We need a six-axis motion platform for people who test ships' satellite antennas. They want to see whether an antenna keeps its satellite while the deck under it rolls, pitches, yaws and shifts. The customers are small test houses with a hall or a paved yard, and the machine moves between sites. A fork-lift has to carry it (forks up to 150 mm wide and 50 mm thick, 1,070 or 1,200 mm long). It must stand level on paving that is 30 mm out across the machine, and take M16 floor anchors for the rough tests.

It carries 500 kg, centred up to 250 mm above the mounting face. I want ±250 mm sideways and fore-and-aft, ±150 mm up and down, ±35° roll, ±30° pitch and ±35° yaw, each on its own; combined motions may be smaller. Up and down should reach 400 mm/s with the full load. The usual antenna has a 1,220 mm flange with eight M8 bolts on a 1,172 mm circle. Keep the footprint within 2.0 x 2.2 m, the mounting face under 1.2 m at rest, and the machine under 650 kg without the antenna. Supply is 220 V three-phase, 40 A, and the antenna needs a 10 A outlet from it. Expect rain and 35 °C, but no hosing down, and about 500 hours of motion a year.

If the power fails, nothing may sink. A wrong command must not let the machine wreck itself either. We'd build about 20 a year, and each should cost us no more than 30,000 euros. How it works, how it's made and who supplies it is up to you.

**Design reasoning**

**What a rolling deck asks of the drives**

Three cases size the machine. Lifting 500 kg at 400 mm/s takes 500 × 9.81 × 0.4 = 1,960 W. At full roll the load leans over and its weight falls on a few supports. At a power failure, everything has to stay where it is. Transport adds a fourth: a low, stiff base that forks can enter.

**Six equal legs, not a stack of axes**

Slides, a lift and gimbals could be stacked, one axis each. The lift would then need the whole 1,960 W from one drive, plus the weight of every stage above it, and there would be six different axes to design. Six legs between base and table share that power, about 330 W each, and are all the same. Twenty machines need 120 identical legs a year, which helps the price.

The lower joints stand 815 mm out, in three pairs. The upper ones stand 380 mm out, turned 60°. Parked, a leg is 964 mm long and the table top is 1,055 mm high. The work is centred 227 mm above park. From there a 35° roll takes the longest leg to 374 mm above park, and 40° takes it to 404 mm. The upper limit switch is at 406 mm.

**A leg sized for full roll and fast enough in heave**

Each leg is a ball screw, 16 mm with a lead of 5 mm, coupled directly to a 1 kW servo motor. The motor's 4 N m gives 2π × 0.9 × 4 / 0.005 = 4.5 kN, and its peak of 11.1 N m gives about 12.5 kN. The estimate for the worst leg at the edge of the working range is 4.4 kN. A lead of 10 mm would reach the speed at lower rpm, but halves the rated thrust to 2.3 kN, so it loses.

At 6,000 rpm the leg runs at 500 mm/s. Heave at 400 mm/s asks 350 mm/s of it at the top of the range. There the motor's power still gives 942 W / 0.35 m/s = 2.7 kN, against about 1.2 kN for a level table.

A motor folded beside the cylinder would shorten the leg, but adds a belt and pulleys. The table is already low enough, so the motor sits in line, in a cage of four tie rods. Its 9 N m brake holds 2π × 9 / 0.005 = 11.3 kN.

At peak thrust the stainless rod sees 12,500 / 119 mm² = 105 MPa at its thread relief, where 304 yields near 200 MPa. The four M6 screws of the cage see 12,500 / 80 mm² = 156 MPa, or 3.1 kN each, under the 9 kN or so of a tightened 8.8 screw. The screw's static rating is 27 kN.

**Joints that fold without binding**

At the base, each leg has a level swivel on two taper roller bearings and, across it, a pin in needle bearings. At the table it has a cardan joint with a swivel of its own. That swivel points 30° upward. Parked, the angle between it and the leg is then 62°; a level one would make it 84°, with little folding left.

In this pose 0.88 of the leg's force runs along the yoke's pin. PTFE-lined thrust washers carry it: 1,050 N / 219 mm² = 4.8 MPa with the table level and 12 MPa at full roll, where such linings bear 140 MPa in slow motion.

**A light table over a steel ring**

The table is 10 mm aluminium, 1,200 mm across: 30 kg, where steel would be 88 kg. Under it lies a steel ring, 860 mm outside and 540 mm inside, that joins the three wedges of the upper joints. Heavy articles bolt through the table into this ring by twelve M10 on an 800 mm circle. The antenna's flange is bolted to eight M8 steel inserts near the rim.

**A base for forks, paving and anchors**

Box tube of 100 x 75 x 3 mm is welded under a 5 mm deck. A cast base would need a pattern that 20 a year hardly repay. The feet leave two fork gaps of 300 x 75 mm. Runners lie above the gaps, and forks of 1,070 mm reach 70 mm past the middle of the base. That is too short: a load 2,000 mm deep wants two-thirds of its depth, 1,333 mm, or it can tip off the tips when the truck brakes. So a pair of bought 1,500 mm fork sleeves has to come with each machine; the model doesn't have them yet. They reach 500 mm past the middle, under the rear cross rail, and the shorter forks fill 1,070 / 1,500 = 71% of them, where the trade asks for 60%. They are open below and at most 65 mm high on the fork, to pass the gaps.

Four hand jacks push their pads up to 43 mm below the feet. Eight sleeves in the corner feet carry the pull of the M16 anchors.

**Power, heat and rain between the legs**

The cabinet stands in the free space under the table. Six drives at 4.2 A, the outlet at 10 A and the 24 V supply at 1.3 A add up to 36.5 A.

Lowering the load returns energy. In a heave cycle the mean from the 500 kg alone is 1,960 / π = 625 W, about 105 W for each 300 W braking resistor, and 140 W at the legs' full speed, less a tenth for friction. The resistors sit on a tray under the deck, in the cabinet's outgoing air. Each of the three fans blows at a baffle over a drained gutter, to keep spray from the drives. The louvres before the fans lie on a face that leans back 17°, where their bare slots catch falling rain.

**Keeping the legs out of bad poses**

These ranges need nearly the whole stroke, and with such strokes the legs can also reach poses where the table loses its hold. A shorter stroke would lose the roll. So the controller refuses poses outside a set envelope. A separate guard board counts the legs' travel itself and can cut torque and set the brakes. Rubber bumpers sit 26 mm beyond the limit switches. The estimated stop from full speed is 13 mm by the drive and 21 mm by the brake alone.

**How the pieces are made**

- Base: sawn tube and laser-cut plate, welded and painted.
- Cabinet: laser-cut and folded sheet.
- Barrels: extruded, because bore, keyways and switch slots run their full length.
- Flanges, bearing housings and wedges: milled aluminium, without moulds.
- Shafts, pins and forks: turned, milled, and ground where bearings run.

Motors, screws, bearings, drives and switchgear are bought.

**Cables, assembly and service**

A motor cable, an encoder cable and two switch leads leave each leg in a slack loop. They pass one gland and a duct to the drive.

The base is welded and gets its jacks. The cabinet is fitted out separately and lowered onto it. Legs are built on the bench, bolted and dowelled to their pads and held in a jig until the table is on. With a leg parked, grease reaches its screw through a plugged hole in the barrel.

**Check against the brief**

- Ranges: met, with ±300 mm sway and surge, ±170 mm heave, ±40° roll, ±35° pitch and ±43° yaw, one at a time, where ±250 mm, ±150 mm, ±35°, ±30° and ±35° are asked. In the worst combined pose, fork and yoke of a cardan joint come within an estimated 2 mm of each other, to be tested.
- 500 kg at full roll: to be tested. The estimate of 4.4 kN leaves little below 4.5 kN, so acceleration there uses peak torque.
- Heave at 400 mm/s: met, 2.7 kN available against 1.2 kN.
- Antenna flange: met for a light antenna, missed for a heavy one. The rim stands 170 mm beyond the steel ring and would sag under a heavy one, which needs an adapter to the inner bolt circle. The model doesn't have this adapter. Its depth and weight have to be worked out for 500 kg at full roll, and so does the antenna weight from which it is needed.
- Footprint: met, 1.8 x 2.0 m within 2.0 x 2.2 m.
- Height at rest: met, 1,055 mm, or 1,098 mm on fully extended jacks, under 1,200 mm.
- Mass: met, about 570 kg against 650 kg.
- Forks: missed as modelled, met with the sleeves on, 1,500 mm against the 1,333 mm wanted. Without them the machine can tip off the tips when the truck brakes, so a label at each gap, also missing from the model, has to forbid lifting it on bare forks. The truck's capacity has to be checked with the sleeves on, for 570 kg centred 1,000 mm from the forks' heels. The 75 mm gap is too low for an ordinary pallet truck.
- Uneven paving: met, with 43 mm of lift for 30 mm.
- M16 anchors: met with the feet on the ground, by eight 18 mm holes. A foot that the jacks have lifted needs packing before its anchors are tightened. For each anchor, slotted steel plates of 1, 2, 2, 5, 10 and 10 mm have to come with the machine, to make up any whole millimetre to 30; they aren't modelled yet.
- Supply and outlet: met at rated load, 36.5 A. Hard acceleration can draw more for a moment; whether a 40 A supply holds through it is to be tested.
- Rain and 35 °C: missed for rain, to be tested for heat. Falling rain reaches the louvres, and only mat, baffle and gutter keep it from the drives. The louvres need hoods, which the model doesn't have. Their depth and mouth have to be worked out, to shed the rain and still pass the fans' air.
- Power failure: met at rest, 11.3 kN of brake against 4.4 kN. From full speed a leg runs on by an estimated 21 mm, to be tested.
- Wrong commands: to be tested on the guard.
- 500 hours a year: to be tested. A ±30° roll test should allow about 3,500 hours, but that estimate's period and mean thrust have yet to be set down. Unbroken rated thrust at 2,500 rpm gives only (13.5 / 4.52)³ × 10⁶ / 150,000 = 180 hours, so screw and thrust bearings are wear parts.
- 30,000 euros: not costed; bought parts have to be quoted and the work priced for 20 a year. Identical legs, directly coupled catalogue motors and a welded tube base serve it.

design.py (build123d, millimetres) builds the pieces and their assembly, and ends with product, the parts list, where each made piece names the folder of its shop programs. Its other words: bodies: what moves as one, the first standing still; joins: how the copies of a body hold; joints: a tree, each at 0 in the pose drawn; stops: copies that meet at the end of a range; loops: pins that close a linkage; couples: gears, screws, belts and cables; cables: drawn only; order: each copy with the way it comes from, and how far; show: about six seconds of the product at work; carries: the load of its use; yearly: how many are made in a year; spec: the ratings, loads, sizes and flows of such a product; drives: what moves each axis; tools: tool points with their payload; unit: two parts of one bought reducer or screw; tolerances: datums, sizes and fits that matter, by piece. Part 1 of 4:

FILE: design.py
"""Six-axis sway test platform for 500 kg: six in-line servo cylinders between a transportable base and a round table."""

import math

from build123d import *


LOW, HIGH = (Align.CENTER, Align.CENTER, Align.MIN), (Align.CENTER, Align.CENTER, Align.MAX)
PITCH = {3: 0.5, 4: 0.7, 5: 0.8, 6: 1, 8: 1.25, 10: 1.5, 24: 3}  # ISO coarse threads
CLEAR = {3: 3.4, 4: 4.5, 5: 5.5, 6: 6.6, 8: 9, 10: 11}  # clearance holes
CORE = {3: 2.5, 4: 3.3, 5: 4.2, 6: 5, 8: 6.8, 10: 8.5, 24: 21}  # tap drills
FINE = 1.5  # pitch of the fine threads of rod, piston, swivels and glands
LEAD_IN = 0.5
TAPER_PRESS, THRUST_PRESS = 0.015, 0.008  # inner rings on their journals, m5 and k5
OVERSIZE = 0.04  # of drawn cups and wrapped bushes, before they are pressed in
THIRDS, SIDES = (0, 120, 240), (-1, 1)

# Joint centres: out from the middle, to each side of a pair's radius, and above the floor
LOWER_OUT, LOWER_SIDE, LOWER_Z = 815, 80, 213
UPPER_OUT, UPPER_SIDE, UPPER_Z = 380, 48, 946
PAIR_TURN = 60  # between the lower and the upper pairs
UPPER_TILT = 30  # of the upper swivels, above level
STROKE, LEAD = 406, 5  # from park to the upper limit switch
OVERRUN, PARK_GAP = 26, 6  # from each limit switch to its bumper, and from park to the lower bumper
LEG_LIMITS = (OVERRUN - PARK_GAP, STROKE)  # from full speed with 500 kg the drive stops a leg in 13, and the brake alone, which closes in 20 ms, in 21
LEG_STOPS = (-PARK_GAP, STROKE + OVERRUN)

# Base
BASE_W, BASE_D = 1800, 2000
RAIL_W, RAIL_H, TUBE_WALL, TUBE_R = 100, 75, 3, 6
CROSS_RAIL_Y, STRINGER_X = 450, 500
CROSS_RAIL_L = BASE_W - 2 * RAIL_W
RUNNER, RUNNER_X, RUNNER_L = 75, 307, 2 * CROSS_RAIL_Y - RAIL_W  # over the fork gaps: the tips of a truck's forks bear here
SIDE_RAIL_L = BASE_D - 2 * RAIL_W
STRINGER_L = BASE_D / 2 - RAIL_W - CROSS_RAIL_Y - RAIL_W / 2
CORNER_FOOT_L, MIDDLE_FOOT_L = 450, 300
CAP_T, CAP_PLAY, VENT_D = 3, 0.2, 5
DECK_T = 5
DECK_Z = 2 * RAIL_H + DECK_T
JACK_X, JACK_Y, JACK_HOLE = 675, 860, 40.25
ANCHOR_SPAN, ANCHOR_Y, ANCHOR_ACCESS = 300, 935, 48
ANCHOR_HOLE, ANCHOR_SLEEVE, SLEEVE_HOLE = 18, 30, 30.25  # for M16 floor anchors; a sleeve in the foot carries the nut's pull
ANCHOR_OFF = BASE_D / 2 - RAIL_W / 2 - ANCHOR_Y
ANCHOR_XS = [JACK_X + side * ANCHOR_SPAN / 2 for side in SIDES]
BRIDGE_L, BRIDGE, BRIDGE_SPAN, BRIDGE_CLEAR = 450, 80, 350, 40
JACK_PLATE_L, JACK_PLATE_T, PLUG_WELD, PLUG_WELD_SPAN = 150, 10, 10, 76
PAD_W, PAD_L, PAD_T, PAD_R, PAD_OUT = 272, 116, 12, 5, 902
DUCT, DUCT_L = 75, 163
GLAND_PLATE_T, GLAND_SIDE, GLAND_THREAD, GLAND_H, GLAND_BORE = 6, 19, 25, 30, 17.8

# Jacks
JACK_THREAD, JACK_SHANK, JACK_SHANK_FROM, JACK_SEAT_FROM = 24, 25, 183, 375
JACK_RELIEF = (20, JACK_SHANK_FROM - 6, JACK_SHANK_FROM)
JACK_BALL, JACK_BALL_Z, JACK_POLE = 17.6, 15, 8.2  # the screw's ball end turns in the pad's greased cone, and lets the pad lean 5 degrees
JACK_NECK = (14, 5.3, 9)
JACK_NUT_D, JACK_NUT_L, JACK_NUT_THREAD_L, JACK_NUT_GUIDE = 40, 120, 40, 25.25
JACK_NUT_Z = DECK_Z + BRIDGE - JACK_NUT_L
JACK_PAD_D, JACK_PAD_H, JACK_PAD_RIM, JACK_PAD_BORE, JACK_PAD_CONE = 70, 22, 10, 18, 118
PAD_RING_Z, PAD_RING_WIRE = 18.4, 1.6  # DIN 7993 A18, which snaps over the ball
PAD_GROOVE = (20.9, PAD_RING_Z - PAD_RING_WIRE / 2, PAD_RING_Z + 1.2)  # deep enough for the ring to open over the ball
WHEEL_D, WHEEL_RIM, WHEEL_BORE, WHEEL_HUB_H, WHEEL_STUD, WHEEL_STUD_L = 200, 18, 16, 26, 10, 16
WHEEL_SEAT_TO = JACK_SEAT_FROM + WHEEL_HUB_H - 1
WHEEL_RELIEF = (8, WHEEL_SEAT_TO, WHEEL_SEAT_TO + 2.5)
WHEEL_KEY, WHEEL_KEY_L, WHEEL_KEY_SUNK = 5, 16, 3  # DIN 6885
WHEEL_KEY_Z = JACK_SEAT_FROM + 12
JACKS = [(-JACK_X, -JACK_Y, 54), (JACK_X, -JACK_Y, 0), (JACK_X, JACK_Y, 54), (-JACK_X, JACK_Y, 54)]  # x, y, pad above the floor

# Swivels: two taper roller bearings 32005, back to back against a shoulder
SWIVEL_BORE, SWIVEL_SHOULDER, SWIVEL_JOURNAL, SWIVEL_NECK = 47, 41.5, 25, 32
SWIVEL_SEAT = SWIVEL_BORE - 0.03  # N7
TAPER_T, TAPER_CUP = 15, 11.5
SWIVEL_FRONT, SWIVEL_REAR = 9, 16  # from the housing's faces to the inner rings
SWIVEL_NUT_D, SWIVEL_NUT_H, SEAL_W = 38, 7, 7
DOWEL_D, DOWEL_L = 6, 24  # where a pad or the top frame takes a dowel, both pieces are screwed together, reamed in one pass and marked as a pair
LOWER = dict(gap=35, length=108, half=32, centre=LOWER_Z - DECK_Z - PAD_T, bevel=8, wing=54, wing_t=14, bolt=10, bolt_x=42, bolt_z=(18, 90))
UPPER = dict(gap=54, length=68, half=29.5, centre=30, bevel=7, wing=47, wing_t=13, bolt=8, bolt_x=37, bolt_z=(12, 46))

# Lower pin
EYE_R, EYE_POLE, EYE_W, NEEDLE_D = 24, 22, 34, 22
EYE_BORE = NEEDLE_D - 0.02  # N6: the drawn cups HK1616 take their size from this seat
PIN_D, PIN_FIT, PIN_HEAD, PIN_HEAD_H, NEEDLE_L = 16, 0.01, 22, 3, 16  # the pin slips out by hand when its circlip is off
THRUST_D, THRUST_T = 30, 1.5
EAR_R, EAR_T, EAR_GAP = 21, 12, EYE_W + 2 * THRUST_T + 0.2
EAR_SPAN = EAR_GAP + 2 * EAR_T
CLIP_GROOVE_D, CLIP_GROOVE_W, CLIP_T = 15.2, 1.1, 1  # DIN 471 16 x 1
PIN_GROOVE = (CLIP_GROOVE_D, EAR_SPAN, EAR_SPAN + CLIP_GROOVE_W)
PIN_L = EAR_SPAN + 4

# Motor cage; heights run along the leg from the lower pin
CAGE, CAGE_R, TIE_SQUARE = 104, 8, 88
CLEVIS_Z, CLEVIS_T = 32, 12
TIE_D, TIE_L, TIE_STUD, TIE_STUD_L, TIE_SCREW, TIE_TAP_L = 10, 180, 8, 14, 6, 16
TIE_FLATS, TIE_FLATS_L, TIE_FLATS_Z = 8, 10, 30  # for a spanner
TIE_RELIEF = (6.2, TIE_L, TIE_L + 2)
M6_HEAD_D, M6_HEAD_H = 11, 6.5  # counterbore for ISO 4762
MOTOR_Z = CLEVIS_Z + CLEVIS_T + TIE_L
MOTOR, MOTOR_L, MOTOR_EAR, MOTOR_PILOT, MOTOR_CIRCLE, MOTOR_SHAFT, MOTOR_SHAFT_L = 80, 175, 8, 70, 90, 19, 35  # 80 mm servo flange
MOTOR_SQUARE = MOTOR_CIRCLE / math.sqrt(2)
MOTOR_PLUGS = [(-106, 11, 8), (-140, 8, 6)]  # height, radius, cable: power with brake, and encoder
MOTOR_PLUG_Y = 64
MOTOR_TORQUE, MOTOR_PEAK, MOTOR_BRAKE, MOTOR_RPM, MOTOR_TOP_RPM, EFFICIENCY = 4, 11.1, 9, 2500, 6000, 0.9
FLANGE_T, FLANGE_RECESS, FLANGE_POCKET, FLANGE_TAP_L = 26, 10, 2, 16

# Cylinder: a drawn profile with an H11 bore, and the four M6 of ISO 15552 size 40 in its end faces
BARREL, BARREL_R, BARREL_BORE, BARREL_SQUARE, BARREL_L, BARREL_SCREW, BARREL_TAP_L = 56, 5, 40, 38, 522, 6, 24
POCKET = BARREL + 0.1
HOUSING_Z, HOUSING_L = MOTOR_Z + FLANGE_T - FLANGE_POCKET, 96
BARREL_Z = HOUSING_Z + HOUSING_L
CAP_Z, CAP_H = BARREL_Z + BARREL_L, 22
FLUTES, FLUTE_W, FLUTE_H, FLUTE_PITCH = 5, 2, 0.5, 8  # along the barrel's top and sides
KEYWAY_W, KEYWAY_TO = 6.4, 24.5
SENSOR_X, SENSOR_MOUTH, SENSOR_W, SENSOR_H, SENSOR_LIP = 11, 5, 6.6, 5.5, 1.5  # T-slots for cylinder switches
SENSOR_L, SENSOR_PLAY, SENSOR_SCREW, SENSOR_SCREW_Z = 30, 0.4, 3, 10
SENSOR_REACH = 6  # a switch trips this far before the magnet's middle
SPIGOT_SEAT, SPIGOT_SEAT_L = 41, 6  # bored H7 in both ends of the barrel
SPIGOT_D, SPIGOT_L = SPIGOT_SEAT - 0.03, 5  # closer than the guide rings
BUMPER_D, BUMPER_BORE, NUT_BUMPER_D, NUT_BUMPER_BORE, BUMPER_T = 39, 26, 32, 20, 6
CHAMBER_D, CHAMBER_L, THROAT_D = 42, 40, 26
WELL_D, WELL_L, WEB_BORE, WEB_T = 34, 15, 23, 6  # the ball nut overruns into the bearing housing
THRUST_PAIR_D, THRUST_PAIR_L = 32, 20  # two 7201
THRUST_SEAT = HOUSING_L - WELL_L - WEB_T
RETAINER_THREAD, RETAINER_NOSE, RETAINER_T, RETAINER_FLATS, RETAINER_L = 36, 5, 9, 27, 20  # a threaded ring that clamps the outer rings, whatever their width
RETAINER_TAP_L = 12.5
COUPLING_D, COUPLING_L, COUPLING_HUB, COUPLING_Z = 40, 50, 16, MOTOR_Z + 7
COUPLING_SCREW, COUPLING_SEAT, COUPLING_SLIT = 5, 5, 1.5
COUPLING_CLAMPS = [(13.5, 6.5), (10, 43.5)]  # the clamp screws: off the axis, and along it
BREATHER_X, BREATHER_Z, BREATHER_THREAD = COUPLING_CLAMPS[1][0], COUPLING_Z + COUPLING_CLAMPS[1][1] - HOUSING_Z, 8
MOTOR_KEY = 6  # DIN 6885
SCREW_NUT_D, SCREW_NUT_H, TIP_CLIP, TIP_CLIP_T = 21, 8, 6, 0.7
SCREW_Z = HOUSING_Z + THRUST_SEAT
SCREW_D, SCREW_L, SCREW_JOURNAL, SCREW_JOURNAL_L, SCREW_DRIVE, SCREW_TAIL, SCREW_TIP = 16, 514, 12, 32, 10, 59, 8
SCREW_FLATS, SCREW_FLATS_L = 13, 10  # hold the screw while its lock nut is tightened
NUT_Z, NUT_D, NUT_L, NUT_NOSE = BARREL_Z - WELL_L + BUMPER_T + PARK_GAP, 32, 42, 16
PISTON_Z, PISTON_D, PISTON_L, PISTON_THREAD = NUT_Z + NUT_L, 39, 40, 24
GUIDE_ROOT, GUIDE_W, GUIDE_FROM = 37, 6, 2
GUIDE_GROOVES = [(GUIDE_ROOT, z, z + GUIDE_W) for z in (GUIDE_FROM, PISTON_L - GUIDE_FROM - GUIDE_W)]
KEY, KEY_H, KEY_L, KEY_FLOOR, KEY_PRESS = 6, 8, 22, 16, 0.08  # two greased keys, 1.3 MPa on their flanks at rated torque; the barrel keeps them in their pockets
MAGNET_D, MAGNET_H, MAGNET_SEAT, MAGNET_FLOOR, MAGNET_Z = 10, 3, 10.1, 15.5, 26
SET_SCREW, SET_SCREW_Z = 4, 12.5
ROD_Z, ROD_D, ROD_FIT, ROD_BORE, ROD_L = PISTON_Z + NUT_NOSE, 25, 0.04, 18, 495  # drawn tube, bore H9
ROD_PILOT, ROD_PILOT_L = 21, 5  # grease runs round this end of the rod and through it to the screw, at any angle of rod and nut
GREASE_WAY, GREASE_WAY_Z = 2.5, NUT_NOSE + ROD_PILOT_L / 2  # in the piston
GREASE_Z, GREASE_THREAD = PISTON_Z + GREASE_WAY_Z - BARREL_Z, 6  # when the leg is parked, a needle nozzle reaches the piston's way through this hole
ROD_RELIEF = (21.8, 25, 28)
ROD_END_Z, ROD_END_THREAD, ROD_END_L, ROD_TAP_L = ROD_Z + ROD_L, 20, 24, 28
COLLAR_L, COLLAR_FLATS, STUD, STUD_L, JAM_NUT_H = 8, 22, 16, 28, 8
ROD_END_RELIEFS = [(17.8, -3, 0), (13.8, COLLAR_L, COLLAR_L + 3)]
TIP_BUSH_D, TIP_BUSH_L, TIP_FLUTE = 17.9, 12, 2.5  # three flutes pass air and hold grease
ROD_BUSH_D, ROD_BUSH_L, WIPER_D, WIPER_H, WIPER_PRESS = 28, 20, 33, 5, 0.09  # the wiper is pressed in by its steel case

# Cardan joint: the rod's fork is wide, so that the yoke's thick ears swing inside it
FORK = dict(d=58, gap=44, eye=14, hub_to=50, bevel=7)
YOKE = dict(d=54, gap=22, eye=12, hub_to=52, bevel=2)
FORK_RELIEF, FORK_RELIEF_TO = 3, 27  # chamfers on the inner edges of the fork's ears, for the yoke's swing
FORK_THROAT, FORK_SHOULDER, FORK_EAR_R, FORK_ROOT, FORK_FLATS = 32, 33, 10, 3, 36
CROSS_BUSH_L, CROSS_BUSH_FLANGE, CROSS_BUSH_T, CROSS_BUSH_BEND = 7, 20, 1, 0.8  # ISO 3547, in the rod's fork
FORK_EYE_CHAMFER = CROSS_BUSH_T  # clears the bend under the bush's flange, and leads the bush in
YOKE_BUSH_L, YOKE_BUSH_FROM, YOKE_MOUTH = 15, 11.25, 14.5  # ISO 3547, pressed in from outside through a countersunk mouth
YOKE_WASHER_D, YOKE_WASHER_T = 20, 1.5  # most of the leg's force runs along the yoke's pin: 5 MPa on a PTFE-lined washer with the table level, 12 at full roll
CROSS_FLOAT = 0.04  # the block is ground to the gap measured between its two washers
CROSS_L, CROSS_W = FORK["gap"] - 2 * CROSS_BUSH_T - 0.1, YOKE["gap"] - 2 * YOKE_WASHER_T - CROSS_FLOAT
CROSS_T, CROSS_BEVEL, CROSS_HOLE, CROSS_HOLE_L = 20, 2, 10, 10.5
CROSS_PIN_D, CROSS_PIN_FIT, CROSS_PIN_L, CROSS_PIN_PRESS, CROSS_PIN_SUNK = 12, 0.04, 8, 0.04, 9.5  # pressed in with retaining compound
PULLER, PULLER_L = 5, 7  # a thread to draw a cross pin
YOKE_PIN_L, YOKE_PIN_SEAT = 52, 17  # goes right through, and is pressed into the block by its middle

# Table
TABLE_D, TABLE_T, TABLE_Z = 1200, 10, 1045
TABLE_HOLE = 120
PAYLOAD_CIRCLE, PAYLOAD_BOLTS, PAYLOAD_THREAD = 800, 12, 10  # heavy articles are bolted through the table into the steel frame, over the joints
RIM_CIRCLE, RIM_BOLTS, INSERT_THREAD = 1172, 8, 12  # steel inserts for a radome's flange
FRAME_T, FRAME_D, FRAME_BORE = 10, 860, 540
FRAME_Z = TABLE_Z - FRAME_T
TABLE_SCREW, TABLE_SCREWS_OUT, TABLE_DOWEL_X, SINK_D = 8, (410, 300), 355, 18
FRAME_DOWEL_L, WEDGE_DOWEL = 20, (66, 25)
WEDGE_W, WEDGE_OUT, WEDGE_LAND = 210, 365, 3
WEDGE_SCREWS_OUT, WEDGE_TAP_L = (328, 352), 17
PAYLOAD_KG = 500

# Cabinet, by its inner faces: out from the middle at the foot, height of the knee, out at the top
SHEET, BEND_R, SEAM = 2, 2, 0.1
FLOOR_T = 5
FLOOR_Z, CABINET_TOP = DECK_Z + FLOOR_T, 420
LONG_FACE, CORNER_FACE = (361, 290, 296), (450, 237, 394)
RIM_W, RIM_NOTCH, LID_SCREW_IN, LID_SCREW_SIDE = 24, (1.2, 8), 14, 200
GASKET_W, GASKET_T, LID_Z = 22, 3, CABINET_TOP + 2  # self-adhesive closed-cell EPDM foam, squeezed by a third
PANEL_SCREW = 4
CLINCH_HOLE, CLINCH_D, CLINCH_H, CLINCH_SHANK = 5.4, 7.9, 2, 0.9  # self-clinching nuts M4
FLOOR_BOLT, FLOOR_BOLT_OUT, FLOOR_BOLT_SIDE = 5, 355, 80
WINDOW_W, WINDOW_H = 68, 62
DUCT_FROM = CORNER_FACE[0] + SHEET  # each duct is seal-welded all round its window, to panel and floor, and only lies on the deck
FAN, FAN_T, FAN_SQUARE, FAN_HOLE, FAN_UP = 120, 38, 105, 114, 90
FAN_SCREW, FAN_SCREW_L, FAN_SCREW_HEAD, FAN_PILOT = 5, 12, 8, 4.3
BAFFLE_OUT, BAFFLE_Z, BAFFLE_W, BAFFLE_H, BAFFLE_LIP = 359, 259, 132, 117, 8  # each fan blows at a baffle, which catches the spray; the air leaves round its lips
BAFFLE_SCREWS, BAFFLE_SCREW_UP = 90, 13
GUTTER_W, GUTTER_SIDE, GUTTER_BACK, GUTTER_FALL = 144, 18, 28, 5  # under fan and baffle, welded to the panel
DRAIN, DRAIN_UP = (60, 4), 10  # lets the gutter's water out behind the cover
COVER_GAP, COVER_NOTCH = 2, (80, 45, 30)
LOUVRES, LOUVRE_L, LOUVRE_W, LOUVRE_PITCH, LOUVRE_FROM = 13, 124, 4, 10, 28
EAR_OUTLINE = [(251, 3), (202, 50), (202, 98), (249, 142)]  # on the long slope: from its middle, and up from the knee
EAR_WINDOW, EAR_WINDOW_R = [(270, 14), (268, 132), (218, 93), (218, 53)], 5
EAR_SCREWS = [(210, 52), (210, 96)]
BUTTON_HOLE, START_AT, STOP_AT = 22.3, (-128, 77), (-76, 82)
PORT_THREAD, PORTS_AT = 16, [(-180, 78), (-180, 38)]
DISPLAY_AT, DISPLAY, DISPLAY_CUT, DISPLAY_SCREWS = (6, 68), (86, 72), (64, 56), (76, 60)
INLET_AT, INLET_THREAD, OUTLET_AT = (152, 94), 32, (108, 94)
HOST_UP, HOST_HOLE, HOST_SCREWS = 46, 24, 28

# Gear on the cabinet's floor
DRIVE, DRIVE_OUT, DRIVE_SIDE, DRIVE_FEET, FOOT_T = (55, 175, 170), 212, 42, [(-35, -60), (35, 60)], 2
DIN_RAIL_L, DIN_RAIL_OUT, DIN_RAIL_SCREWS, DIN_W, DIN_H = 270, 225, 250, 35, 7.5
MIDDLE_RAIL_Y = 45
BOARD, BOARD_X, GUARD, GUARD_X = (160, 100), -65, (120, 100), 85
BOARD_T, BOARD_R, BOARD_OUT, BOARD_EDGE, BOARD_HOLE, STANDOFF_H = 1.6, 3, 220, 5, 3.2, 12
STANDOFF_STUD = 4
EARTH_X, EARTH_Y, EARTH_STUD, LID_STUD_L = 40, -55, 6, 15
WELD_STUD_L, WELD_STUD_FLANGE, WELD_STUD_FOOT, WELD_STUD_NECK = 12, 7.5, 1, 2  # ISO 13918 PT
LUG_T, LUG_OUT, LUG_H = 1, 13, 14
FLOOR_WINDOW, DECK_GLAND = 40, (215, -290)
AIR_WINDOW, AIR_Y, AIR_MARGIN = (342, 64), -313, 4  # the cooling air's way out: a window in the floor, a mat in a wider one in the deck, and a grille under it
AIR_POCKET = [side + 2 * AIR_MARGIN for side in AIR_WINDOW]
GRILLE, GRILLE_SCREWS, GRILLE_SLOTS, GRILLE_SLOT_W, GRILLE_PITCH = (382, 84), (366, 48), 31, 8, 11
BOARD_PLUGS = {"supply": (-60, 42), "safety": (-22, 42), "bus": (55, 42), "ethernet": (-52, -39), "service": (0, -42), "host": (28, -42), "display": (56, -42)}
GUARD_PLUGS = {"supply": (42, 42), "trip": (42, -3), "bus": (42, -42), **{f"leg {n}": (x, y) for y, legs in ((-42, (6, 1, 2)), (42, (5, 4, 3))) for n, x in zip(legs, (-36, -9, 18))}}
PEG_HOLE, PEG_SPAN = 3.25, 11.43  # for the RJ45 socket's two pegs
MAINS_GEAR = {"Breaker-1": (-77, 72, 84, 70), "Mains filter-1": (-13, 50, 110, 70), "Contactor-1": (38, 45, 84, 86), "Mains terminals-1": (88, 50, 60, 44)}  # place on the rail, width, length, height
CONTROL_GEAR = {"Outlet breaker-1": (-100, 36, 84, 70), "Control breaker-1": (-63, 36, 84, 70), "Control supply-1": (-12, 63, 125, 113), "Safety relay-1": (44, 45, 100, 110), "Control terminals-1": (93, 50, 60, 44)}
BRANCH_GEAR = {**{f"Drive breaker-{k + 1}": (x, 54, 84, 70) for k, x in enumerate((91, 36, -91))}, "Earth terminals-1": (-27.5, 70, 60, 44)}
GEAR_NOSE = 45
DRIVE_SOCKETS = {name: (x, z) for x, column in ((-13, ("motor", "resistor", "mains", "control")), (13, ("encoder", "switches", "safe", "bus", "count")))
                 for name, z in zip(column, range(20, DRIVE[2], 32))}  # on a drive's front
DRIVE_PLUG = 14

# The braking resistors stand on a tray under the cabinet, out of reach and above the forks. With deck, runners and front cross rail it makes a channel for the cabinet's 130 m3/h, open at the rear.
# At their full 840 W in air of 35 C the resistors reach 150 C, and the deck over them, which the cabinet covers, 60 C
TRAY_GAP, TRAY_T, TRAY_REAR = 2, 6, 290
TRAY_W, TRAY_FRONT = 2 * (RUNNER_X - TRAY_GAP) - RUNNER, RAIL_W / 2 + TRAY_GAP - CROSS_RAIL_Y
POST, POST_AF, POST_H, POST_STUD, POST_NECK, POST_TAP_L = 6, 10, 60, 10, 1.5, 12
POST_X, POST_YS = 240, (-335, 240)
TRAY_Z, GRILLE_Z = DECK_Z - DECK_T - POST_H - TRAY_T, DECK_Z - DECK_T - SHEET
RESISTOR, RESISTOR_SCREWS, RESISTOR_PITCH, RESISTOR_Y = (215, 60, 30), 232, 86, 60

# The antenna under test
RADOME_Z = TABLE_Z + TABLE_T
RADOME_FLANGE_D, RADOME_FLANGE_T, RADOME_BASE_D, RADOME_BASE_H = 1220, 10, 1126, 80
RADOME_D, RADOME_WALL, RADOME_H = 1134, 4, 596
RADOME_VENTS, RADOME_LATCHES, RADOME_PLATES, RADOME_LUGS = (-22, 22), (-64, -30, 30, 64, 116, 150, 210, 244), (-12, 12), (-50, 50, 130, 230)  # degrees from the front
RADOME_SOCKETS, RADOME_SOCKET_Z = (-7, -2.6, 1.3, 6.6), 34
RADOME_DRIP, RADOME_DRIP_Z = (190, 4, 20), 60  # the strip over the sockets
RADOME_KNUCKLE, RADOME_CROWN = 160, 2500  # radii of its dished top


def turned(angle):
    return Rot(0, 0, angle)


def square(side):
    return [(x * side / 2, y * side / 2) for x, y in ((-1, -1), (1, -1), (1, 1), (-1, 1))]


def oblong(w, h):
    return [(x * w / 2, y * h / 2) for x, y in square(2)]


def point(place, x=0, y=0, z=0):
    return (place * Pos(x, y, z)).position


def way(place, x=0, y=0, z=0):
    return (point(place, x, y, z) - place.position).normalized()


def frame(origin, x, z):
    return Plane(origin=origin, x_dir=x.normalized(), z_dir=z.normalized()).location


FLIP, ALONG_X, ALONG_Y = Rot(180, 0, 0), Rot(0, 90, 0), Rot(-90, 0, 0)
ENDS_X = [ALONG_X, Rot(0, -90, 0)]
LONG_SIDES = [turned(a) for a in THIRDS]  # each looks along its own -y
CORNERS = [turned(a + PAIR_TURN) for a in THIRDS]


class Leg:
    """The frames of one leg, parked. The cylinder's z runs up the leg and its y to the underside; a swivel's z runs into its housing and its y to the seat."""

    def __init__(self, third, side):
        self.side, self.pad, wedge = side, turned(third + side * PAIR_TURN), turned(third)
        self.foot = point(self.pad, -side * LOWER_SIDE, -LOWER_OUT, LOWER_Z)
        self.head = point(wedge, side * UPPER_SIDE, -UPPER_OUT, UPPER_Z)
        self.along, self.inward = (self.head - self.foot).normalized(), way(self.pad, y=1)
        self.swivel = way(wedge * Rot(UPPER_TILT, 0, 0), y=1)
        self.pin = self.inward.cross(self.along).normalized()
        self.fork_pin = self.along.cross(self.pin)
        self.yoke_pin = self.swivel.cross(self.fork_pin).normalized()
        self.cylinder = frame(self.foot, self.pin, self.along)
        self.eye = frame(self.foot, self.pin, -self.inward)
        self.lower = frame(self.foot, way(self.pad, x=-1), -self.inward) * Pos(0, 0, LOWER["gap"])
        self.upper = frame(self.head, way(wedge, x=-1), self.swivel) * Pos(0, 0, UPPER["gap"])
        self.fork = frame(self.head, self.fork_pin, -self.along)
        self.yoke = frame(self.head, self.yoke_pin, self.swivel)
        self.cross = frame(self.head, self.fork_pin, self.fork_pin.cross(self.yoke_pin))


LEGS = [Leg(third, side) for third in THIRDS for side in SIDES]
LEG_L = (LEGS[0].head - LEGS[0].foot).length


def section(*corners):
    """Half section of a round piece from (radius, z) corners; a third number is that corner's chamfer."""
    points = []
    for k, (r, z, *size) in enumerate(corners):
        here = Vector(r, z)
        points += [here + (Vector(*other[:2]) - here).normalized() * size[0] for other in (corners[k - 1], corners[(k + 1) % len(corners)])] if size else [here]
    with BuildSketch(Plane.XZ) as half:
        Polygon(*points, align=None)
    return half.sketch


def ring(inner, outer, z0, z1):
    return section((inner / 2, z0), (outer / 2, z0), (outer / 2, z1), (inner / 2, z1))


def groove(root, z0, z1):
    """An outside groove or thread relief."""
    revolve(ring(root, root + 10, z0, z1), Axis.Z, mode=Mode.SUBTRACT)


def tapped(d, depth):
    """A blind thread; the tap drill goes three pitches further."""
    Hole(d / 2, depth)
    Hole(CORE[d] / 2, depth + 3 * PITCH[d])


def hexagon(across, z0, z1):
    with BuildSketch(Plane.XY.offset(z0)) as flats:
        RegularPolygon(across / 2, 6, major_radius=False)
    return extrude(flats.sketch, z1 - z0)


def six_sided(corner, side):
    """A triangle with cut corners, by the distances of its short and its long sides from the middle."""
    half = (corner - side * math.cos(math.radians(PAIR_TURN))) / math.sin(math.radians(PAIR_TURN))
    return [point(at, s * half, -side) for at in LONG_SIDES for s in SIDES]


# ---------------------------------------------------------------- base

def box_tube(w, h, length):
    with BuildPart() as tube:
        with BuildSketch(Plane.YZ):
            RectangleRounded(w, h, TUBE_R)
            RectangleRounded(w - 2 * TUBE_WALL, h - 2 * TUBE_WALL, TUBE_R - TUBE_WALL, mode=Mode.SUBTRACT)
        extrude(amount=length / 2, both=True)
    return tube.part


def tube_cap(w, h):
    inside = 2 * TUBE_WALL + CAP_PLAY
    with BuildPart() as cap:
        with BuildSketch():
            RectangleRounded(w - inside, h - inside, TUBE_R - TUBE_WALL)
            with Locations((0, (inside - h) / 2 + 1.5 * VENT_D)):
                Circle(VENT_D / 2, mode=Mode.SUBTRACT)  # vent and drain
        extrude(amount=CAP_T)
    return cap.part


def make_front_rail():
    with BuildPart() as rail:
        add(box_tube(RAIL_W, RAIL_H, BASE_W))
        with Locations(*[(side * x, ANCHOR_OFF) for side in SIDES for x in ANCHOR_XS]):
            Hole(ANCHOR_HOLE / 2)
            Cylinder(ANCHOR_ACCESS / 2, RAIL_H, align=LOW, mode=Mode.SUBTRACT)
    return rail.part


def make_side_rail():
    return box_tube(RAIL_W, RAIL_H, SIDE_RAIL_L)


def make_cross_rail():
    return box_tube(RAIL_W, RAIL_H, CROSS_RAIL_L)


def make_stringer():
    return box_tube(RAIL_W, RAIL_H, STRINGER_L)


def make_fork_runner():
    return box_tube(RUNNER, RUNNER, RUNNER_L)


def make_corner_foot():
    with BuildPart() as foot:
        add(box_tube(RAIL_W, RAIL_H, CORNER_FOOT_L))
        with Locations(*[(side * ANCHOR_SPAN / 2, ANCHOR_OFF) for side in SIDES]):
            Hole(SLEEVE_HOLE / 2)
    return foot.part


def make_anchor_sleeve():
    with BuildPart() as sleeve:
        revolve(ring(ANCHOR_HOLE, ANCHOR_SLEEVE, -RAIL_H / 2, RAIL_H / 2), Axis.Z)
    return sleeve.part


def make_middle_foot():
    return box_tube(RAIL_W, RAIL_H, MIDDLE_FOOT_L)


def make_rail_cap():
    return tube_cap(RAIL_W, RAIL_H)


FLOOR_BOLTS = [point(at, side * FLOOR_BOLT_SIDE, -FLOOR_BOLT_OUT) for at in CORNERS for side in SIDES]
GRILLE_HOLES = [(x, AIR_Y + y) for x, y in oblong(*GRILLE_SCREWS)]
DECK_GLANDS = [Pos(side * DECK_GLAND[0], DECK_GLAND[1], DECK_Z) for side in (1, -1)]
POSTS = [(side * POST_X, y) for side in SIDES for y in POST_YS]
RESISTOR_XS = [n * RESISTOR_PITCH for n in (-2.5, 2.5, 1.5, 0.5, -0.5, -1.5)]  # of drives 1 to 6
RESISTOR_HOLES = [(x, RESISTOR_Y + side * RESISTOR_SCREWS / 2) for x in RESISTOR_XS for side in SIDES]


def make_deck_half():
    # the deck is wider than the laser's table: two halves, butt-welded and ground flush
    with BuildPart() as deck:
        Box(BASE_W / 2, BASE_D, DECK_T, align=(Align.MIN, Align.CENTER, Align.MIN))
        with Locations(*[(JACK_X, side * JACK_Y) for side in SIDES]):
            Hole(JACK_HOLE / 2)
        with Locations(*[(x, side * ANCHOR_Y) for side in SIDES for x in ANCHOR_XS]):
            Hole(ANCHOR_ACCESS / 2)
        with Locations(*[p for p in FLOOR_BOLTS if p.X > 0]):
            Hole(FLOOR_BOLT / 2)
        with Locations(*[(POST_X, y) for y in POST_YS]):
            Hole(POST / 2)
        with Locations(DECK_GLAND):
            Hole(GLAND_THREAD / 2)
        with BuildSketch():
            with Locations((0, AIR_Y)):
                RectangleRounded(*AIR_POCKET, AIR_MARGIN)
        extrude(amount=DECK_T, mode=Mode.SUBTRACT)
        with Locations(*[p for p in GRILLE_HOLES if p[0] > 0]):
            Hole(PANEL_SCREW / 2)
    return deck.part


def make_outlet_grille():
    with BuildPart() as grille:
        with BuildSketch():
            RectangleRounded(*GRILLE, AIR_MARGIN)
            with GridLocations(GRILLE_PITCH, 0, GRILLE_SLOTS, 1):
                SlotOverall(AIR_WINDOW[1], GRILLE_SLOT_W, rotation=90, mode=Mode.SUBTRACT)
            with Locations(*oblong(*GRILLE_SCREWS)):
                Circle(CLEAR[PANEL_SCREW] / 2, mode=Mode.SUBTRACT)
        extrude(amount=SHEET)
    return grille.part


def make_resistor_tray():
    with BuildPart() as tray:
        with BuildSketch():
            with Locations((0, TRAY_FRONT)):
                RectangleRounded(TRAY_W, TRAY_REAR - TRAY_FRONT, PAD_R, align=(Align.CENTER, Align.MIN))
        extrude(amount=TRAY_T)
        for places, d in ((POSTS, CLEAR[POST]), (RESISTOR_HOLES, PANEL_SCREW)):
            with Locations(*places):
                Hole(d / 2)
    return tray.part


def make_jack_bridge():
    with BuildPart() as bridge:
        add(box_tube(BRIDGE, BRIDGE, BRIDGE_L))
        Hole(JACK_HOLE / 2)
        with Locations((0, 0, -BRIDGE / 2)):
            Box(BRIDGE_SPAN, BRIDGE, BRIDGE_CLEAR, align=LOW, mode=Mode.SUBTRACT)
    return bridge.part


def make_jack_plate():
    with BuildPart() as plate:
        with BuildSketch():
            RectangleRounded(JACK_PLATE_L, BRIDGE, PAD_R)
            Circle(JACK_HOLE / 2, mode=Mode.SUBTRACT)
            with GridLocations(PLUG_WELD_SPAN, 0, 2, 1):
                Circle(PLUG_WELD / 2, mode=Mode.SUBTRACT)
        extrude(amount=JACK_PLATE_T)
    return plate.part


def make_bridge_cap():
    return tube_cap(BRIDGE, BRIDGE)


def make_jack_nut():
    with BuildPart() as nut:
        revolve(section((JACK_THREAD / 2, 0), (JACK_NUT_D / 2, 0, 1), (JACK_NUT_D / 2, JACK_NUT_L, 1), (JACK_NUT_GUIDE / 2, JACK_NUT_L, LEAD_IN),
                        (JACK_NUT_GUIDE / 2, JACK_NUT_THREAD_L), (JACK_THREAD / 2, JACK_NUT_THREAD_L)), Axis.Z)
    return nut.part


def bolt_places(size):
    return [(side * size["bolt_x"], z) for side in SIDES for z in size["bolt_z"]]


def dowel_places(size):
    return [(side * size["bolt_x"], sum(size["bolt_z"]) / 2) for side in SIDES]


def on_pad(places):
    return [(side * LOWER_SIDE + x, PAD_OUT - LOWER_OUT - LOWER["gap"] - z) for side in SIDES for x, z in places]


def make_joint_pad():
    with BuildPart() as pad:
        with BuildSketch():
            RectangleRounded(PAD_W, PAD_L, PAD_R)
        extrude(amount=PAD_T)
        with Locations(*on_pad(bolt_places(LOWER))):
            Hole(LOWER["bolt"] / 2)
        with Locations(*on_pad(dowel_places(LOWER))):
            Hole(DOWEL_D / 2)
    return pad.part


def make_duct():
    return box_tube(DUCT, DUCT, DUCT_L)


def make_gland_plate():
    with BuildPart() as plate:
        with BuildSketch():
            RectangleRounded(DUCT, DUCT, TUBE_R)
        extrude(amount=GLAND_PLATE_T)
        with GridLocations(2 * GLAND_SIDE, 0, 2, 1):
            Hole(GLAND_THREAD / 2)
    return plate.part


def make_jack_screw():
    stud_to = WHEEL_SEAT_TO + WHEEL_STUD_L
    with BuildPart() as screw:
        with BuildSketch(Plane.XZ):
            Circle(JACK_BALL / 2)
            with Locations((0, -JACK_POLE)):
                Rectangle(JACK_BALL, JACK_POLE + JACK_NECK[1], align=(Align.MIN, Align.MIN), mode=Mode.INTERSECT)
        revolve(axis=Axis.Z)
        revolve(section((0, 0), (JACK_NECK[0] / 2, 0), (JACK_NECK[0] / 2, JACK_NECK[2]), (JACK_THREAD / 2, JACK_NECK[2], 2), (JACK_THREAD / 2, JACK_SHANK_FROM),
                        (JACK_SHANK / 2, JACK_SHANK_FROM), (JACK_SHANK / 2, JACK_SEAT_FROM, LEAD_IN), (WHEEL_BORE / 2 - 0.02, JACK_SEAT_FROM),
                        (WHEEL_BORE / 2 - 0.02, WHEEL_SEAT_TO, LEAD_IN), (WHEEL_STUD / 2, WHEEL_SEAT_TO), (WHEEL_STUD / 2, stud_to, 1), (0, stud_to)), Axis.Z)
        for size in (JACK_RELIEF, WHEEL_RELIEF):
            groove(*size)
        with BuildSketch(Plane.YZ.offset(WHEEL_BORE / 2 - WHEEL_KEY_SUNK)):
            with Locations((0, WHEEL_KEY_Z)):
                SlotOverall(WHEEL_KEY_L, WHEEL_KEY, rotation=90)
        extrude(amount=WHEEL_KEY, mode=Mode.SUBTRACT)
    return screw.part


PAD_APEX = JACK_BALL_Z - JACK_BALL / 2 / math.sin(math.radians(JACK_PAD_CONE / 2))
PAD_CONE_TO = PAD_APEX + JACK_PAD_BORE / 2 / math.tan(math.radians(JACK_PAD_CONE / 2))


def make_jack_pad():
    with BuildPart() as pad:
        revolve(section((0, 0), (JACK_PAD_D / 2, 0, 1), (JACK_PAD_D / 2, JACK_PAD_RIM), (JACK_NUT_D / 2, JACK_PAD_H), (JACK_PAD_BORE / 2, JACK_PAD_H, LEAD_IN),
                        (JACK_PAD_BORE / 2, PAD_CONE_TO), (0, PAD_APEX)), Axis.Z)
        revolve(ring(0, *PAD_GROOVE), Axis.Z, mode=Mode.SUBTRACT)
    return pad.part


# ---------------------------------------------------------------- joints

def cup_seats(size):
    """The two faces of the shoulder, from the housing's front."""
    return SWIVEL_FRONT + TAPER_T, size["length"] - SWIVEL_REAR - TAPER_T


def swivel_housing(size):
    half, seat, wing = size["half"], size["centre"], size["centre"] - size["wing_t"]
    with BuildPart() as housing:
        with BuildSketch() as face:
            with Locations((0, -half)):
                Rectangle(2 * half, half + seat, align=(Align.CENTER, Align.MIN))
            chamfer(face.vertices().group_by(Axis.Y)[0], size["bevel"])
            with Locations((0, seat)):
                Rectangle(2 * size["wing"], size["wing_t"], align=(Align.CENTER, Align.MAX))
            Circle(SWIVEL_SEAT / 2, mode=Mode.SUBTRACT)
        extrude(amount=size["length"])
        chamfer(housing.edges().filter_by(GeomType.CIRCLE), LEAD_IN)
        revolve(ring(SWIVEL_SHOULDER, SWIVEL_SEAT, *cup_seats(size)), Axis.Z)
        for places, d in ((bolt_places(size), CLEAR[size["bolt"]]), (dowel_places(size), DOWEL_D)):
            with Locations(*[Pos(x, wing, z) * Rot(90, 0, 0) for x, z in places]):
                Hole(d / 2, size["wing_t"])
    return housing.part


def make_lower_housing():
    return swivel_housing(LOWER)


def make_upper_housing():
    return swivel_housing(UPPER)


def shaft_relief(size):
    end = size["gap"] + size["length"] - SWIVEL_REAR - 1
    return (SWIVEL_JOURNAL - 2.3, end - 3, end)


def shaft_end(size):
    return size["gap"] + size["length"] - SEAL_W - 1


def shaft_journal(size):
    return (SWIVEL_JOURNAL + TAPER_PRESS, size["gap"] + SWIVEL_FRONT, shaft_relief(size)[1])


def shaft_corners(size):
    """Seal seat, journal and lock nut thread of a swivel's shaft."""
    (d, shoulder, relief), end = shaft_journal(size), shaft_end(size)
    return [(SWIVEL_NECK / 2, shoulder, 1), (d / 2, shoulder), (d / 2, relief), (SWIVEL_JOURNAL / 2, relief), (SWIVEL_JOURNAL / 2, end, 1), (0, end)]


def make_eye_shaft():
    with BuildPart() as shaft:
        with BuildSketch(Plane.XZ):
            Circle(EYE_R)
            with Locations((0, -EYE_POLE)):
                Rectangle(EYE_R, 2 * EYE_R, align=(Align.MIN, Align.MIN), mode=Mode.INTERSECT)
        revolve(axis=Axis.Z)
        revolve(section((0, 0), (SWIVEL_NECK / 2, 0), *shaft_corners(LOWER)), Axis.Z)
        groove(*shaft_relief(LOWER))
        with Locations(*[end * Pos(0, 0, EYE_W / 2) for end in ENDS_X]):
            Cylinder(EYE_R, EYE_R, align=LOW, mode=Mode.SUBTRACT)
            CounterSinkHole(EYE_BORE / 2, EYE_BORE / 2 + LEAD_IN, EYE_W, 90)
    return shaft.part


def make_clevis_plate():
    with BuildPart() as clevis:
        with BuildSketch(Plane.XY.offset(CLEVIS_Z)):
            RectangleRounded(CAGE, CAGE, CAGE_R)
        extrude(amount=CLEVIS_T)
        with BuildSketch(*[Plane.YZ.offset(x) for x in (EAR_GAP / 2, -EAR_SPAN / 2)]):
            Circle(EAR_R)
            Rectangle(2 * EAR_R, CLEVIS_Z, align=(Align.CENTER, Align.MIN))
            Circle(PIN_D / 2, mode=Mode.SUBTRACT)
        extrude(amount=EAR_T)
        with Locations(*[Pos(x, y, CLEVIS_Z) * FLIP for x, y in square(TIE_SQUARE)]):
            CounterBoreHole(CLEAR[TIE_SCREW] / 2, M6_HEAD_D / 2, M6_HEAD_H, CLEVIS_T)
    return clevis.part


def make_clevis_pin():
    shank = (PIN_D - PIN_FIT) / 2
    with BuildPart() as pin:
        revolve(section((0, -PIN_HEAD_H), (PIN_HEAD / 2, -PIN_HEAD_H, LEAD_IN), (PIN_HEAD / 2, 0), (shank, 0), (shank, PIN_L, 0.8), (0, PIN_L)), Axis.Z)
        groove(*PIN_GROOVE)
    return pin.part


def fork_head(size):
    """Two narrow ears on a round hub."""
    d, hub_to = size["d"], size["hub_to"]
    with BuildPart() as head:
        with BuildSketch(Plane.YZ.offset(-d)) as side:
            Circle(FORK_EAR_R)
            Rectangle(2 * FORK_EAR_R, FORK_SHOULDER, align=(Align.CENTER, Align.MIN))
            with Locations((0, FORK_SHOULDER)):
                Rectangle(2 * d, hub_to, align=(Align.CENTER, Align.MIN))
            fillet([v for v in side.vertices() if abs(v.Y - FORK_SHOULDER) < 0.01 and abs(v.X) < d / 2], FORK_ROOT)
            Circle(size["eye"] / 2, mode=Mode.SUBTRACT)
        extrude(amount=2 * d)
        with BuildSketch(Plane.XZ.offset(-d / 2)):
            RectangleRounded(size["gap"], 2 * FORK_THROAT, FORK_ROOT)
        extrude(amount=d, mode=Mode.SUBTRACT)
        revolve(section((0, -d), (d / 2, -d), (d / 2, hub_to, size["bevel"]), (0, hub_to)), Axis.Z, mode=Mode.INTERSECT)
    return head.part


def make_rod_fork():
    with BuildPart() as fork:
        add(fork_head(FORK))
        chamfer(fork.edges().filter_by(GeomType.CIRCLE).filter_by(lambda edge: abs(edge.radius - FORK["eye"] / 2) < 0.01), FORK_EYE_CHAMFER)
        Hole(STUD / 2)
        for side in SIDES:
            with BuildSketch(Plane(Rot(side * 90, 0, 0)).offset(FORK_EAR_R - FORK_RELIEF)):
                RectangleRounded(FORK["gap"] - 0.2, 2 * FORK_RELIEF_TO, 1)
            extrude(amount=FORK_RELIEF, taper=-45, mode=Mode.SUBTRACT)
        with GridLocations(0, FORK_FLATS + FORK["d"], 1, 2):
            Box(FORK["d"], FORK["d"], FORK["hub_to"], align=LOW, mode=Mode.SUBTRACT)  # for a spanner, and room for the yoke
    return fork.part


def make_yoke():
    with BuildPart() as yoke:
        add(fork_head(YOKE))
        revolve(section((0, YOKE["hub_to"]), (SWIVEL_NECK / 2, YOKE["hub_to"]), *shaft_corners(UPPER)), Axis.Z)
        groove(*shaft_relief(UPPER))
        with Locations(*[end * Pos(0, 0, YOKE["d"] / 2) for end in ENDS_X]):
            CounterSinkHole(YOKE["eye"] / 2, YOKE_MOUTH / 2, YOKE["d"] / 2, 90)
    return yoke.part


def make_cross_block():
    with BuildPart() as block:
        Box(CROSS_L, CROSS_W, CROSS_T)
        chamfer(block.edges().filter_by(Axis.Z), CROSS_BEVEL)
        with Locations(*[Rot(side * 90, 0, 0) * Pos(0, 0, CROSS_W / 2) for side in SIDES]):
            CounterSinkHole(CROSS_HOLE / 2, CROSS_HOLE / 2 + LEAD_IN, CROSS_W, 90)
        with Locations(*[end * Pos(0, 0, CROSS_L / 2) for end in ENDS_X]):
            Hole(CROSS_HOLE / 2, CROSS_HOLE_L)
    return block.part


def make_cross_pin():
    seat, journal = (CROSS_HOLE + CROSS_PIN_PRESS) / 2, (CROSS_PIN_D - CROSS_PIN_FIT) / 2
    with BuildPart() as pin:
        revolve(section((0, -CROSS_PIN_SUNK), (seat, -CROSS_PIN_SUNK, LEAD_IN), (seat, 0), (journal, 0), (journal, CROSS_PIN_L, LEAD_IN), (0, CROSS_PIN_L)), Axis.Z)
        with Locations((0, 0, CROSS_PIN_L)):
            tapped(PULLER, PULLER_L)
    return pin.part

def make_yoke_pin():
    seat, journal = (CROSS_HOLE + CROSS_PIN_PRESS) / 2, (CROSS_HOLE - CROSS_PIN_FIT) / 2
    with BuildPart() as pin:
        revolve(section((0, 0), (seat, 0), (seat, YOKE_PIN_SEAT / 2), (journal, YOKE_PIN_SEAT / 2 + LEAD_IN), (journal, YOKE_PIN_L / 2, LEAD_IN), (0, YOKE_PIN_L / 2)), Axis.Z)
        mirror(about=Plane.XY)
    return pin.part


# ---------------------------------------------------------------- cylinder

def make_tie_rod():
    with BuildPart() as rod:
        revolve(section((0, 0), (TIE_D / 2, 0, 0.3), (TIE_D / 2, TIE_L), (TIE_STUD / 2, TIE_L), (TIE_STUD / 2, TIE_L + TIE_STUD_L, 0.9), (0, TIE_L + TIE_STUD_L)), Axis.Z)
        groove(*TIE_RELIEF)
        with Locations(FLIP):
            tapped(TIE_SCREW, TIE_TAP_L)
        with Locations((0, 0, TIE_FLATS_Z)):
            with GridLocations(TIE_FLATS + TIE_D, 0, 2, 1):
                Box(TIE_D, TIE_D, TIE_FLATS_L, mode=Mode.SUBTRACT)
    return rod.part


def make_motor_flange():
    with BuildPart() as flange:
        with BuildSketch():
            RectangleRounded(CAGE, CAGE, CAGE_R)
            Circle(CHAMBER_D / 2, mode=Mode.SUBTRACT)
        extrude(amount=FLANGE_T)
        with BuildSketch(Plane.XY.offset(FLANGE_T)):
            RectangleRounded(POCKET, POCKET, BARREL_R)  # locates and clocks the bearing housing
        extrude(amount=-FLANGE_POCKET, mode=Mode.SUBTRACT)
        revolve(section((0, 0), (MOTOR_PILOT / 2 + LEAD_IN, 0), (MOTOR_PILOT / 2, LEAD_IN), (MOTOR_PILOT / 2, FLANGE_RECESS), (0, FLANGE_RECESS)), Axis.Z, mode=Mode.SUBTRACT)
        with Locations(FLIP):
            with Locations(*square(BARREL_SQUARE)):
                Hole(CLEAR[BARREL_SCREW] / 2)
            with Locations(*square(MOTOR_SQUARE)):
                tapped(BARREL_SCREW, FLANGE_TAP_L)
            with Locations(*square(TIE_SQUARE)):
                tapped(TIE_STUD, FLANGE_TAP_L)
    return flange.part


def make_bearing_housing():
    core, tap, mouth, well, top = (RETAINER_THREAD - FINE) / 2, CHAMBER_L + RETAINER_TAP_L, THRUST_SEAT - THRUST_PAIR_L, HOUSING_L - WELL_L, HOUSING_L + SPIGOT_L
    with BuildPart() as housing:
        with BuildSketch():
            RectangleRounded(BARREL, BARREL, BARREL_R)
        extrude(amount=HOUSING_L)
        revolve(section((0, HOUSING_L), (SPIGOT_D / 2, HOUSING_L), (SPIGOT_D / 2, top, LEAD_IN), (0, top)), Axis.Z)
        revolve(section((0, 0), (CHAMBER_D / 2, 0), (CHAMBER_D / 2, CHAMBER_L), (RETAINER_THREAD / 2, CHAMBER_L), (RETAINER_THREAD / 2, tap), (core, tap), (core, mouth),
                        (THRUST_PAIR_D / 2 + LEAD_IN, mouth), (THRUST_PAIR_D / 2, mouth + LEAD_IN), (THRUST_PAIR_D / 2, THRUST_SEAT), (WEB_BORE / 2, THRUST_SEAT),
                        (WEB_BORE / 2, well), (WELL_D / 2, well), (WELL_D / 2, top), (0, top)), Axis.Z, mode=Mode.SUBTRACT)
        with Locations(*square(BARREL_SQUARE)):
            Hole(CLEAR[BARREL_SCREW] / 2)
        with Locations(Pos(BREATHER_X, BARREL / 2, BREATHER_Z) * ALONG_Y):
            Hole(BREATHER_THREAD / 2, BARREL / 2)  # a key reaches the coupling's clamp screw here
    return housing.part


def make_retainer():
    nose, body = THRUST_PAIR_D / 2 - 0.1, RETAINER_NOSE + RETAINER_T
    with BuildPart() as retainer:
        revolve(section((0, 0), (nose, 0, LEAD_IN), (nose, RETAINER_NOSE), (RETAINER_THREAD / 2, RETAINER_NOSE, 1), (RETAINER_THREAD / 2, body, 1), (0, body)), Axis.Z)
        hexagon(RETAINER_FLATS, body, RETAINER_L)
        Hole(WEB_BORE / 2)
    return retainer.part


def barrel_section():
    with BuildSketch() as profile:
        RectangleRounded(BARREL, BARREL, BARREL_R)
        Circle(BARREL_BORE / 2, mode=Mode.SUBTRACT)
        Rectangle(2 * KEYWAY_TO, KEYWAY_W, mode=Mode.SUBTRACT)
        with Locations(*[(side * SENSOR_X, BARREL / 2 - SENSOR_H) for side in SIDES]):
            Rectangle(SENSOR_MOUTH, SENSOR_H, align=(Align.CENTER, Align.MIN), mode=Mode.SUBTRACT)
            Rectangle(SENSOR_W, SENSOR_H - SENSOR_LIP, align=(Align.CENTER, Align.MIN), mode=Mode.SUBTRACT)
        with PolarLocations(BARREL / 2, 3, 180, 270):
            with GridLocations(0, FLUTE_PITCH, 1, FLUTES):
                Rectangle(2 * FLUTE_H, FLUTE_W, mode=Mode.SUBTRACT)
        with Locations(*square(BARREL_SQUARE)):
            Circle(CORE[BARREL_SCREW] / 2, mode=Mode.SUBTRACT)
    return profile.sketch


def make_barrel():
    with BuildPart() as barrel:
        extrude(barrel_section(), BARREL_L)
        with Locations(FLIP, Pos(0, 0, BARREL_L)):
            Hole(SPIGOT_SEAT / 2, SPIGOT_SEAT_L)
            with Locations(*square(BARREL_SQUARE)):
                Hole(BARREL_SCREW / 2, BARREL_TAP_L)
        with Locations(Pos(0, BARREL / 2, GREASE_Z) * ALONG_Y):
            Hole(GREASE_THREAD / 2, BARREL / 2)
    return barrel.part


def make_front_cap():
    wiper, bush = CAP_H - WIPER_H, CAP_H - WIPER_H - ROD_BUSH_L
    with BuildPart() as cap:
        with BuildSketch():
            RectangleRounded(BARREL, BARREL, BARREL_R)
        extrude(amount=CAP_H)
        revolve(section((0, 0), (0, -SPIGOT_L), (SPIGOT_D / 2, -SPIGOT_L, LEAD_IN), (SPIGOT_D / 2, 0)), Axis.Z)
        with Locations((0, 0, CAP_H)):
            Hole(THROAT_D / 2)
            CounterSinkHole(WIPER_D / 2, WIPER_D / 2 + LEAD_IN, WIPER_H, 90)
            with Locations(*square(BARREL_SQUARE)):
                CounterBoreHole(CLEAR[BARREL_SCREW] / 2, M6_HEAD_D / 2, M6_HEAD_H, CAP_H)
        with Locations((0, 0, wiper)):
            CounterSinkHole(ROD_BUSH_D / 2, ROD_BUSH_D / 2 + LEAD_IN, wiper - bush, 90)
    return cap.part


def make_bumper():
    with BuildPart() as bumper:
        revolve(ring(BUMPER_BORE, BUMPER_D, 0, BUMPER_T), Axis.Z)
    return bumper.part


def make_nut_bumper():
    with BuildPart() as bumper:
        revolve(ring(NUT_BUMPER_BORE, NUT_BUMPER_D, 0, BUMPER_T), Axis.Z)
    return bumper.part


KEY_SEATS = [Pos(0, 0, PISTON_L / 2) * end * Pos(0, 0, KEY_FLOOR) for end in ENDS_X]


def make_piston():
    with BuildPart() as piston:
        revolve(section((PISTON_THREAD / 2, 0), (PISTON_D / 2, 0, LEAD_IN), (PISTON_D / 2, PISTON_L, LEAD_IN), (PISTON_THREAD / 2, PISTON_L)), Axis.Z)
        for size in GUIDE_GROOVES:
            groove(*size)
        with BuildSketch(*[Plane(at) for at in KEY_SEATS]):
            SlotOverall(KEY_L, KEY)
        extrude(amount=KEY_H, mode=Mode.SUBTRACT)
        with Locations(Pos(0, MAGNET_FLOOR, MAGNET_Z) * ALONG_Y):
            Cylinder(MAGNET_SEAT / 2, 2 * MAGNET_H, align=LOW, mode=Mode.SUBTRACT)
        with Locations(Pos(0, PISTON_D / 2, GREASE_WAY_Z) * ALONG_Y):
            Hole(GREASE_WAY / 2, PISTON_D / 2)
        with Locations(Pos(0, PISTON_D / 2, SET_SCREW_Z) * ALONG_Y):
            Hole(SET_SCREW / 2, PISTON_D / 2)
    return piston.part


def make_guide_key():
    with BuildPart() as key:
        with BuildSketch():
            SlotOverall(KEY_L + KEY_PRESS, KEY + KEY_PRESS)
        extrude(amount=KEY_H)
    return key.part


def make_rod():
    outside = (ROD_D - ROD_FIT) / 2
    with BuildPart() as rod:
        revolve(section((ROD_BORE / 2, 0, LEAD_IN), (ROD_PILOT / 2, 0), (ROD_PILOT / 2, ROD_PILOT_L), (PISTON_THREAD / 2, ROD_PILOT_L, 1), (PISTON_THREAD / 2, ROD_RELIEF[2]),
                        (outside, ROD_RELIEF[2]), (outside, ROD_L, LEAD_IN), (ROD_BORE / 2, ROD_L)), Axis.Z)
        groove(*ROD_RELIEF)
        with Locations(Pos(0, 0, ROD_PILOT_L / 2) * ALONG_Y):
            Hole(GREASE_WAY / 2)
        with Locations((0, 0, ROD_L)):
            Hole(ROD_END_THREAD / 2, ROD_TAP_L)
            Hole((ROD_END_THREAD - FINE) / 2, ROD_TAP_L + 4 * FINE)
    return rod.part


def make_rod_end():
    top, collar = COLLAR_L + STUD_L, ROD_D / 2 - 0.1
    with BuildPart() as end:
        revolve(section((0, -ROD_END_L), (ROD_END_THREAD / 2, -ROD_END_L, 1), (ROD_END_THREAD / 2, 0), (collar, 0), (collar, COLLAR_L, LEAD_IN), (STUD / 2, COLLAR_L), (STUD / 2, top, 1), (0, top)), Axis.Z)
        for size in ROD_END_RELIEFS:
            groove(*size)
        with Locations((0, 0, COLLAR_L)):
            with GridLocations(COLLAR_FLATS + ROD_D, 0, 2, 1):
                Box(ROD_D, ROD_D, COLLAR_L - 2, align=HIGH, mode=Mode.SUBTRACT)
    return end.part


def make_tip_bush():
    with BuildPart() as bush:
        revolve(section((SCREW_TIP / 2, 0), (TIP_BUSH_D / 2, 0), (TIP_BUSH_D / 2, TIP_BUSH_L, 1), (SCREW_TIP / 2, TIP_BUSH_L)), Axis.Z)
        with PolarLocations(TIP_BUSH_D / 2, 3):
            Hole(TIP_FLUTE / 2)
    return bush.part


# ---------------------------------------------------------------- table

WEDGE_ORIGIN = Pos(0, -WEDGE_OUT, FRAME_Z)  # the wedge hangs from the middle of its upper outer edge
WEDGE_SEAT = WEDGE_ORIGIN.inverse() * Pos(0, -UPPER_OUT, UPPER_Z) * Rot(UPPER_TILT, 0, 0) * Pos(0, UPPER["gap"], UPPER["centre"])  # y runs up the slope, z into the metal
WEDGE_H = WEDGE_SEAT.position.Y * math.tan(math.radians(UPPER_TILT)) - WEDGE_SEAT.position.Z
WEDGE_L = (WEDGE_H - WEDGE_LAND) / math.tan(math.radians(UPPER_TILT))
WEDGE_SCREWS = [(side * UPPER_SIDE, WEDGE_OUT - out) for side in SIDES for out in WEDGE_SCREWS_OUT]
FRAME_SCREWS = [point(at, x, y - WEDGE_OUT) for at in LONG_SIDES for x, y in WEDGE_SCREWS]
WEDGE_DOWELS = [(side * WEDGE_DOWEL[0], WEDGE_DOWEL[1]) for side in SIDES]
FRAME_DOWELS = [point(at, x, y - WEDGE_OUT) for at in LONG_SIDES for x, y in WEDGE_DOWELS]
TABLE_SCREWS = [point(turned((k + n / 2) * PAIR_TURN), y=-out) for n, out in enumerate(TABLE_SCREWS_OUT) for k in range(6)]
TABLE_DOWELS = [Vector(side * TABLE_DOWEL_X, 0) for side in SIDES]
PAYLOAD_HOLES, RIM_HOLES = [[point(turned((k + 0.5) * 360 / count), d / 2) for k in range(count)] for d, count in ((PAYLOAD_CIRCLE, PAYLOAD_BOLTS), (RIM_CIRCLE, RIM_BOLTS))]


def on_wedge(places):
    return [WEDGE_SEAT * Pos(side * UPPER_SIDE + x, z) * FLIP for side in SIDES for x, z in places]
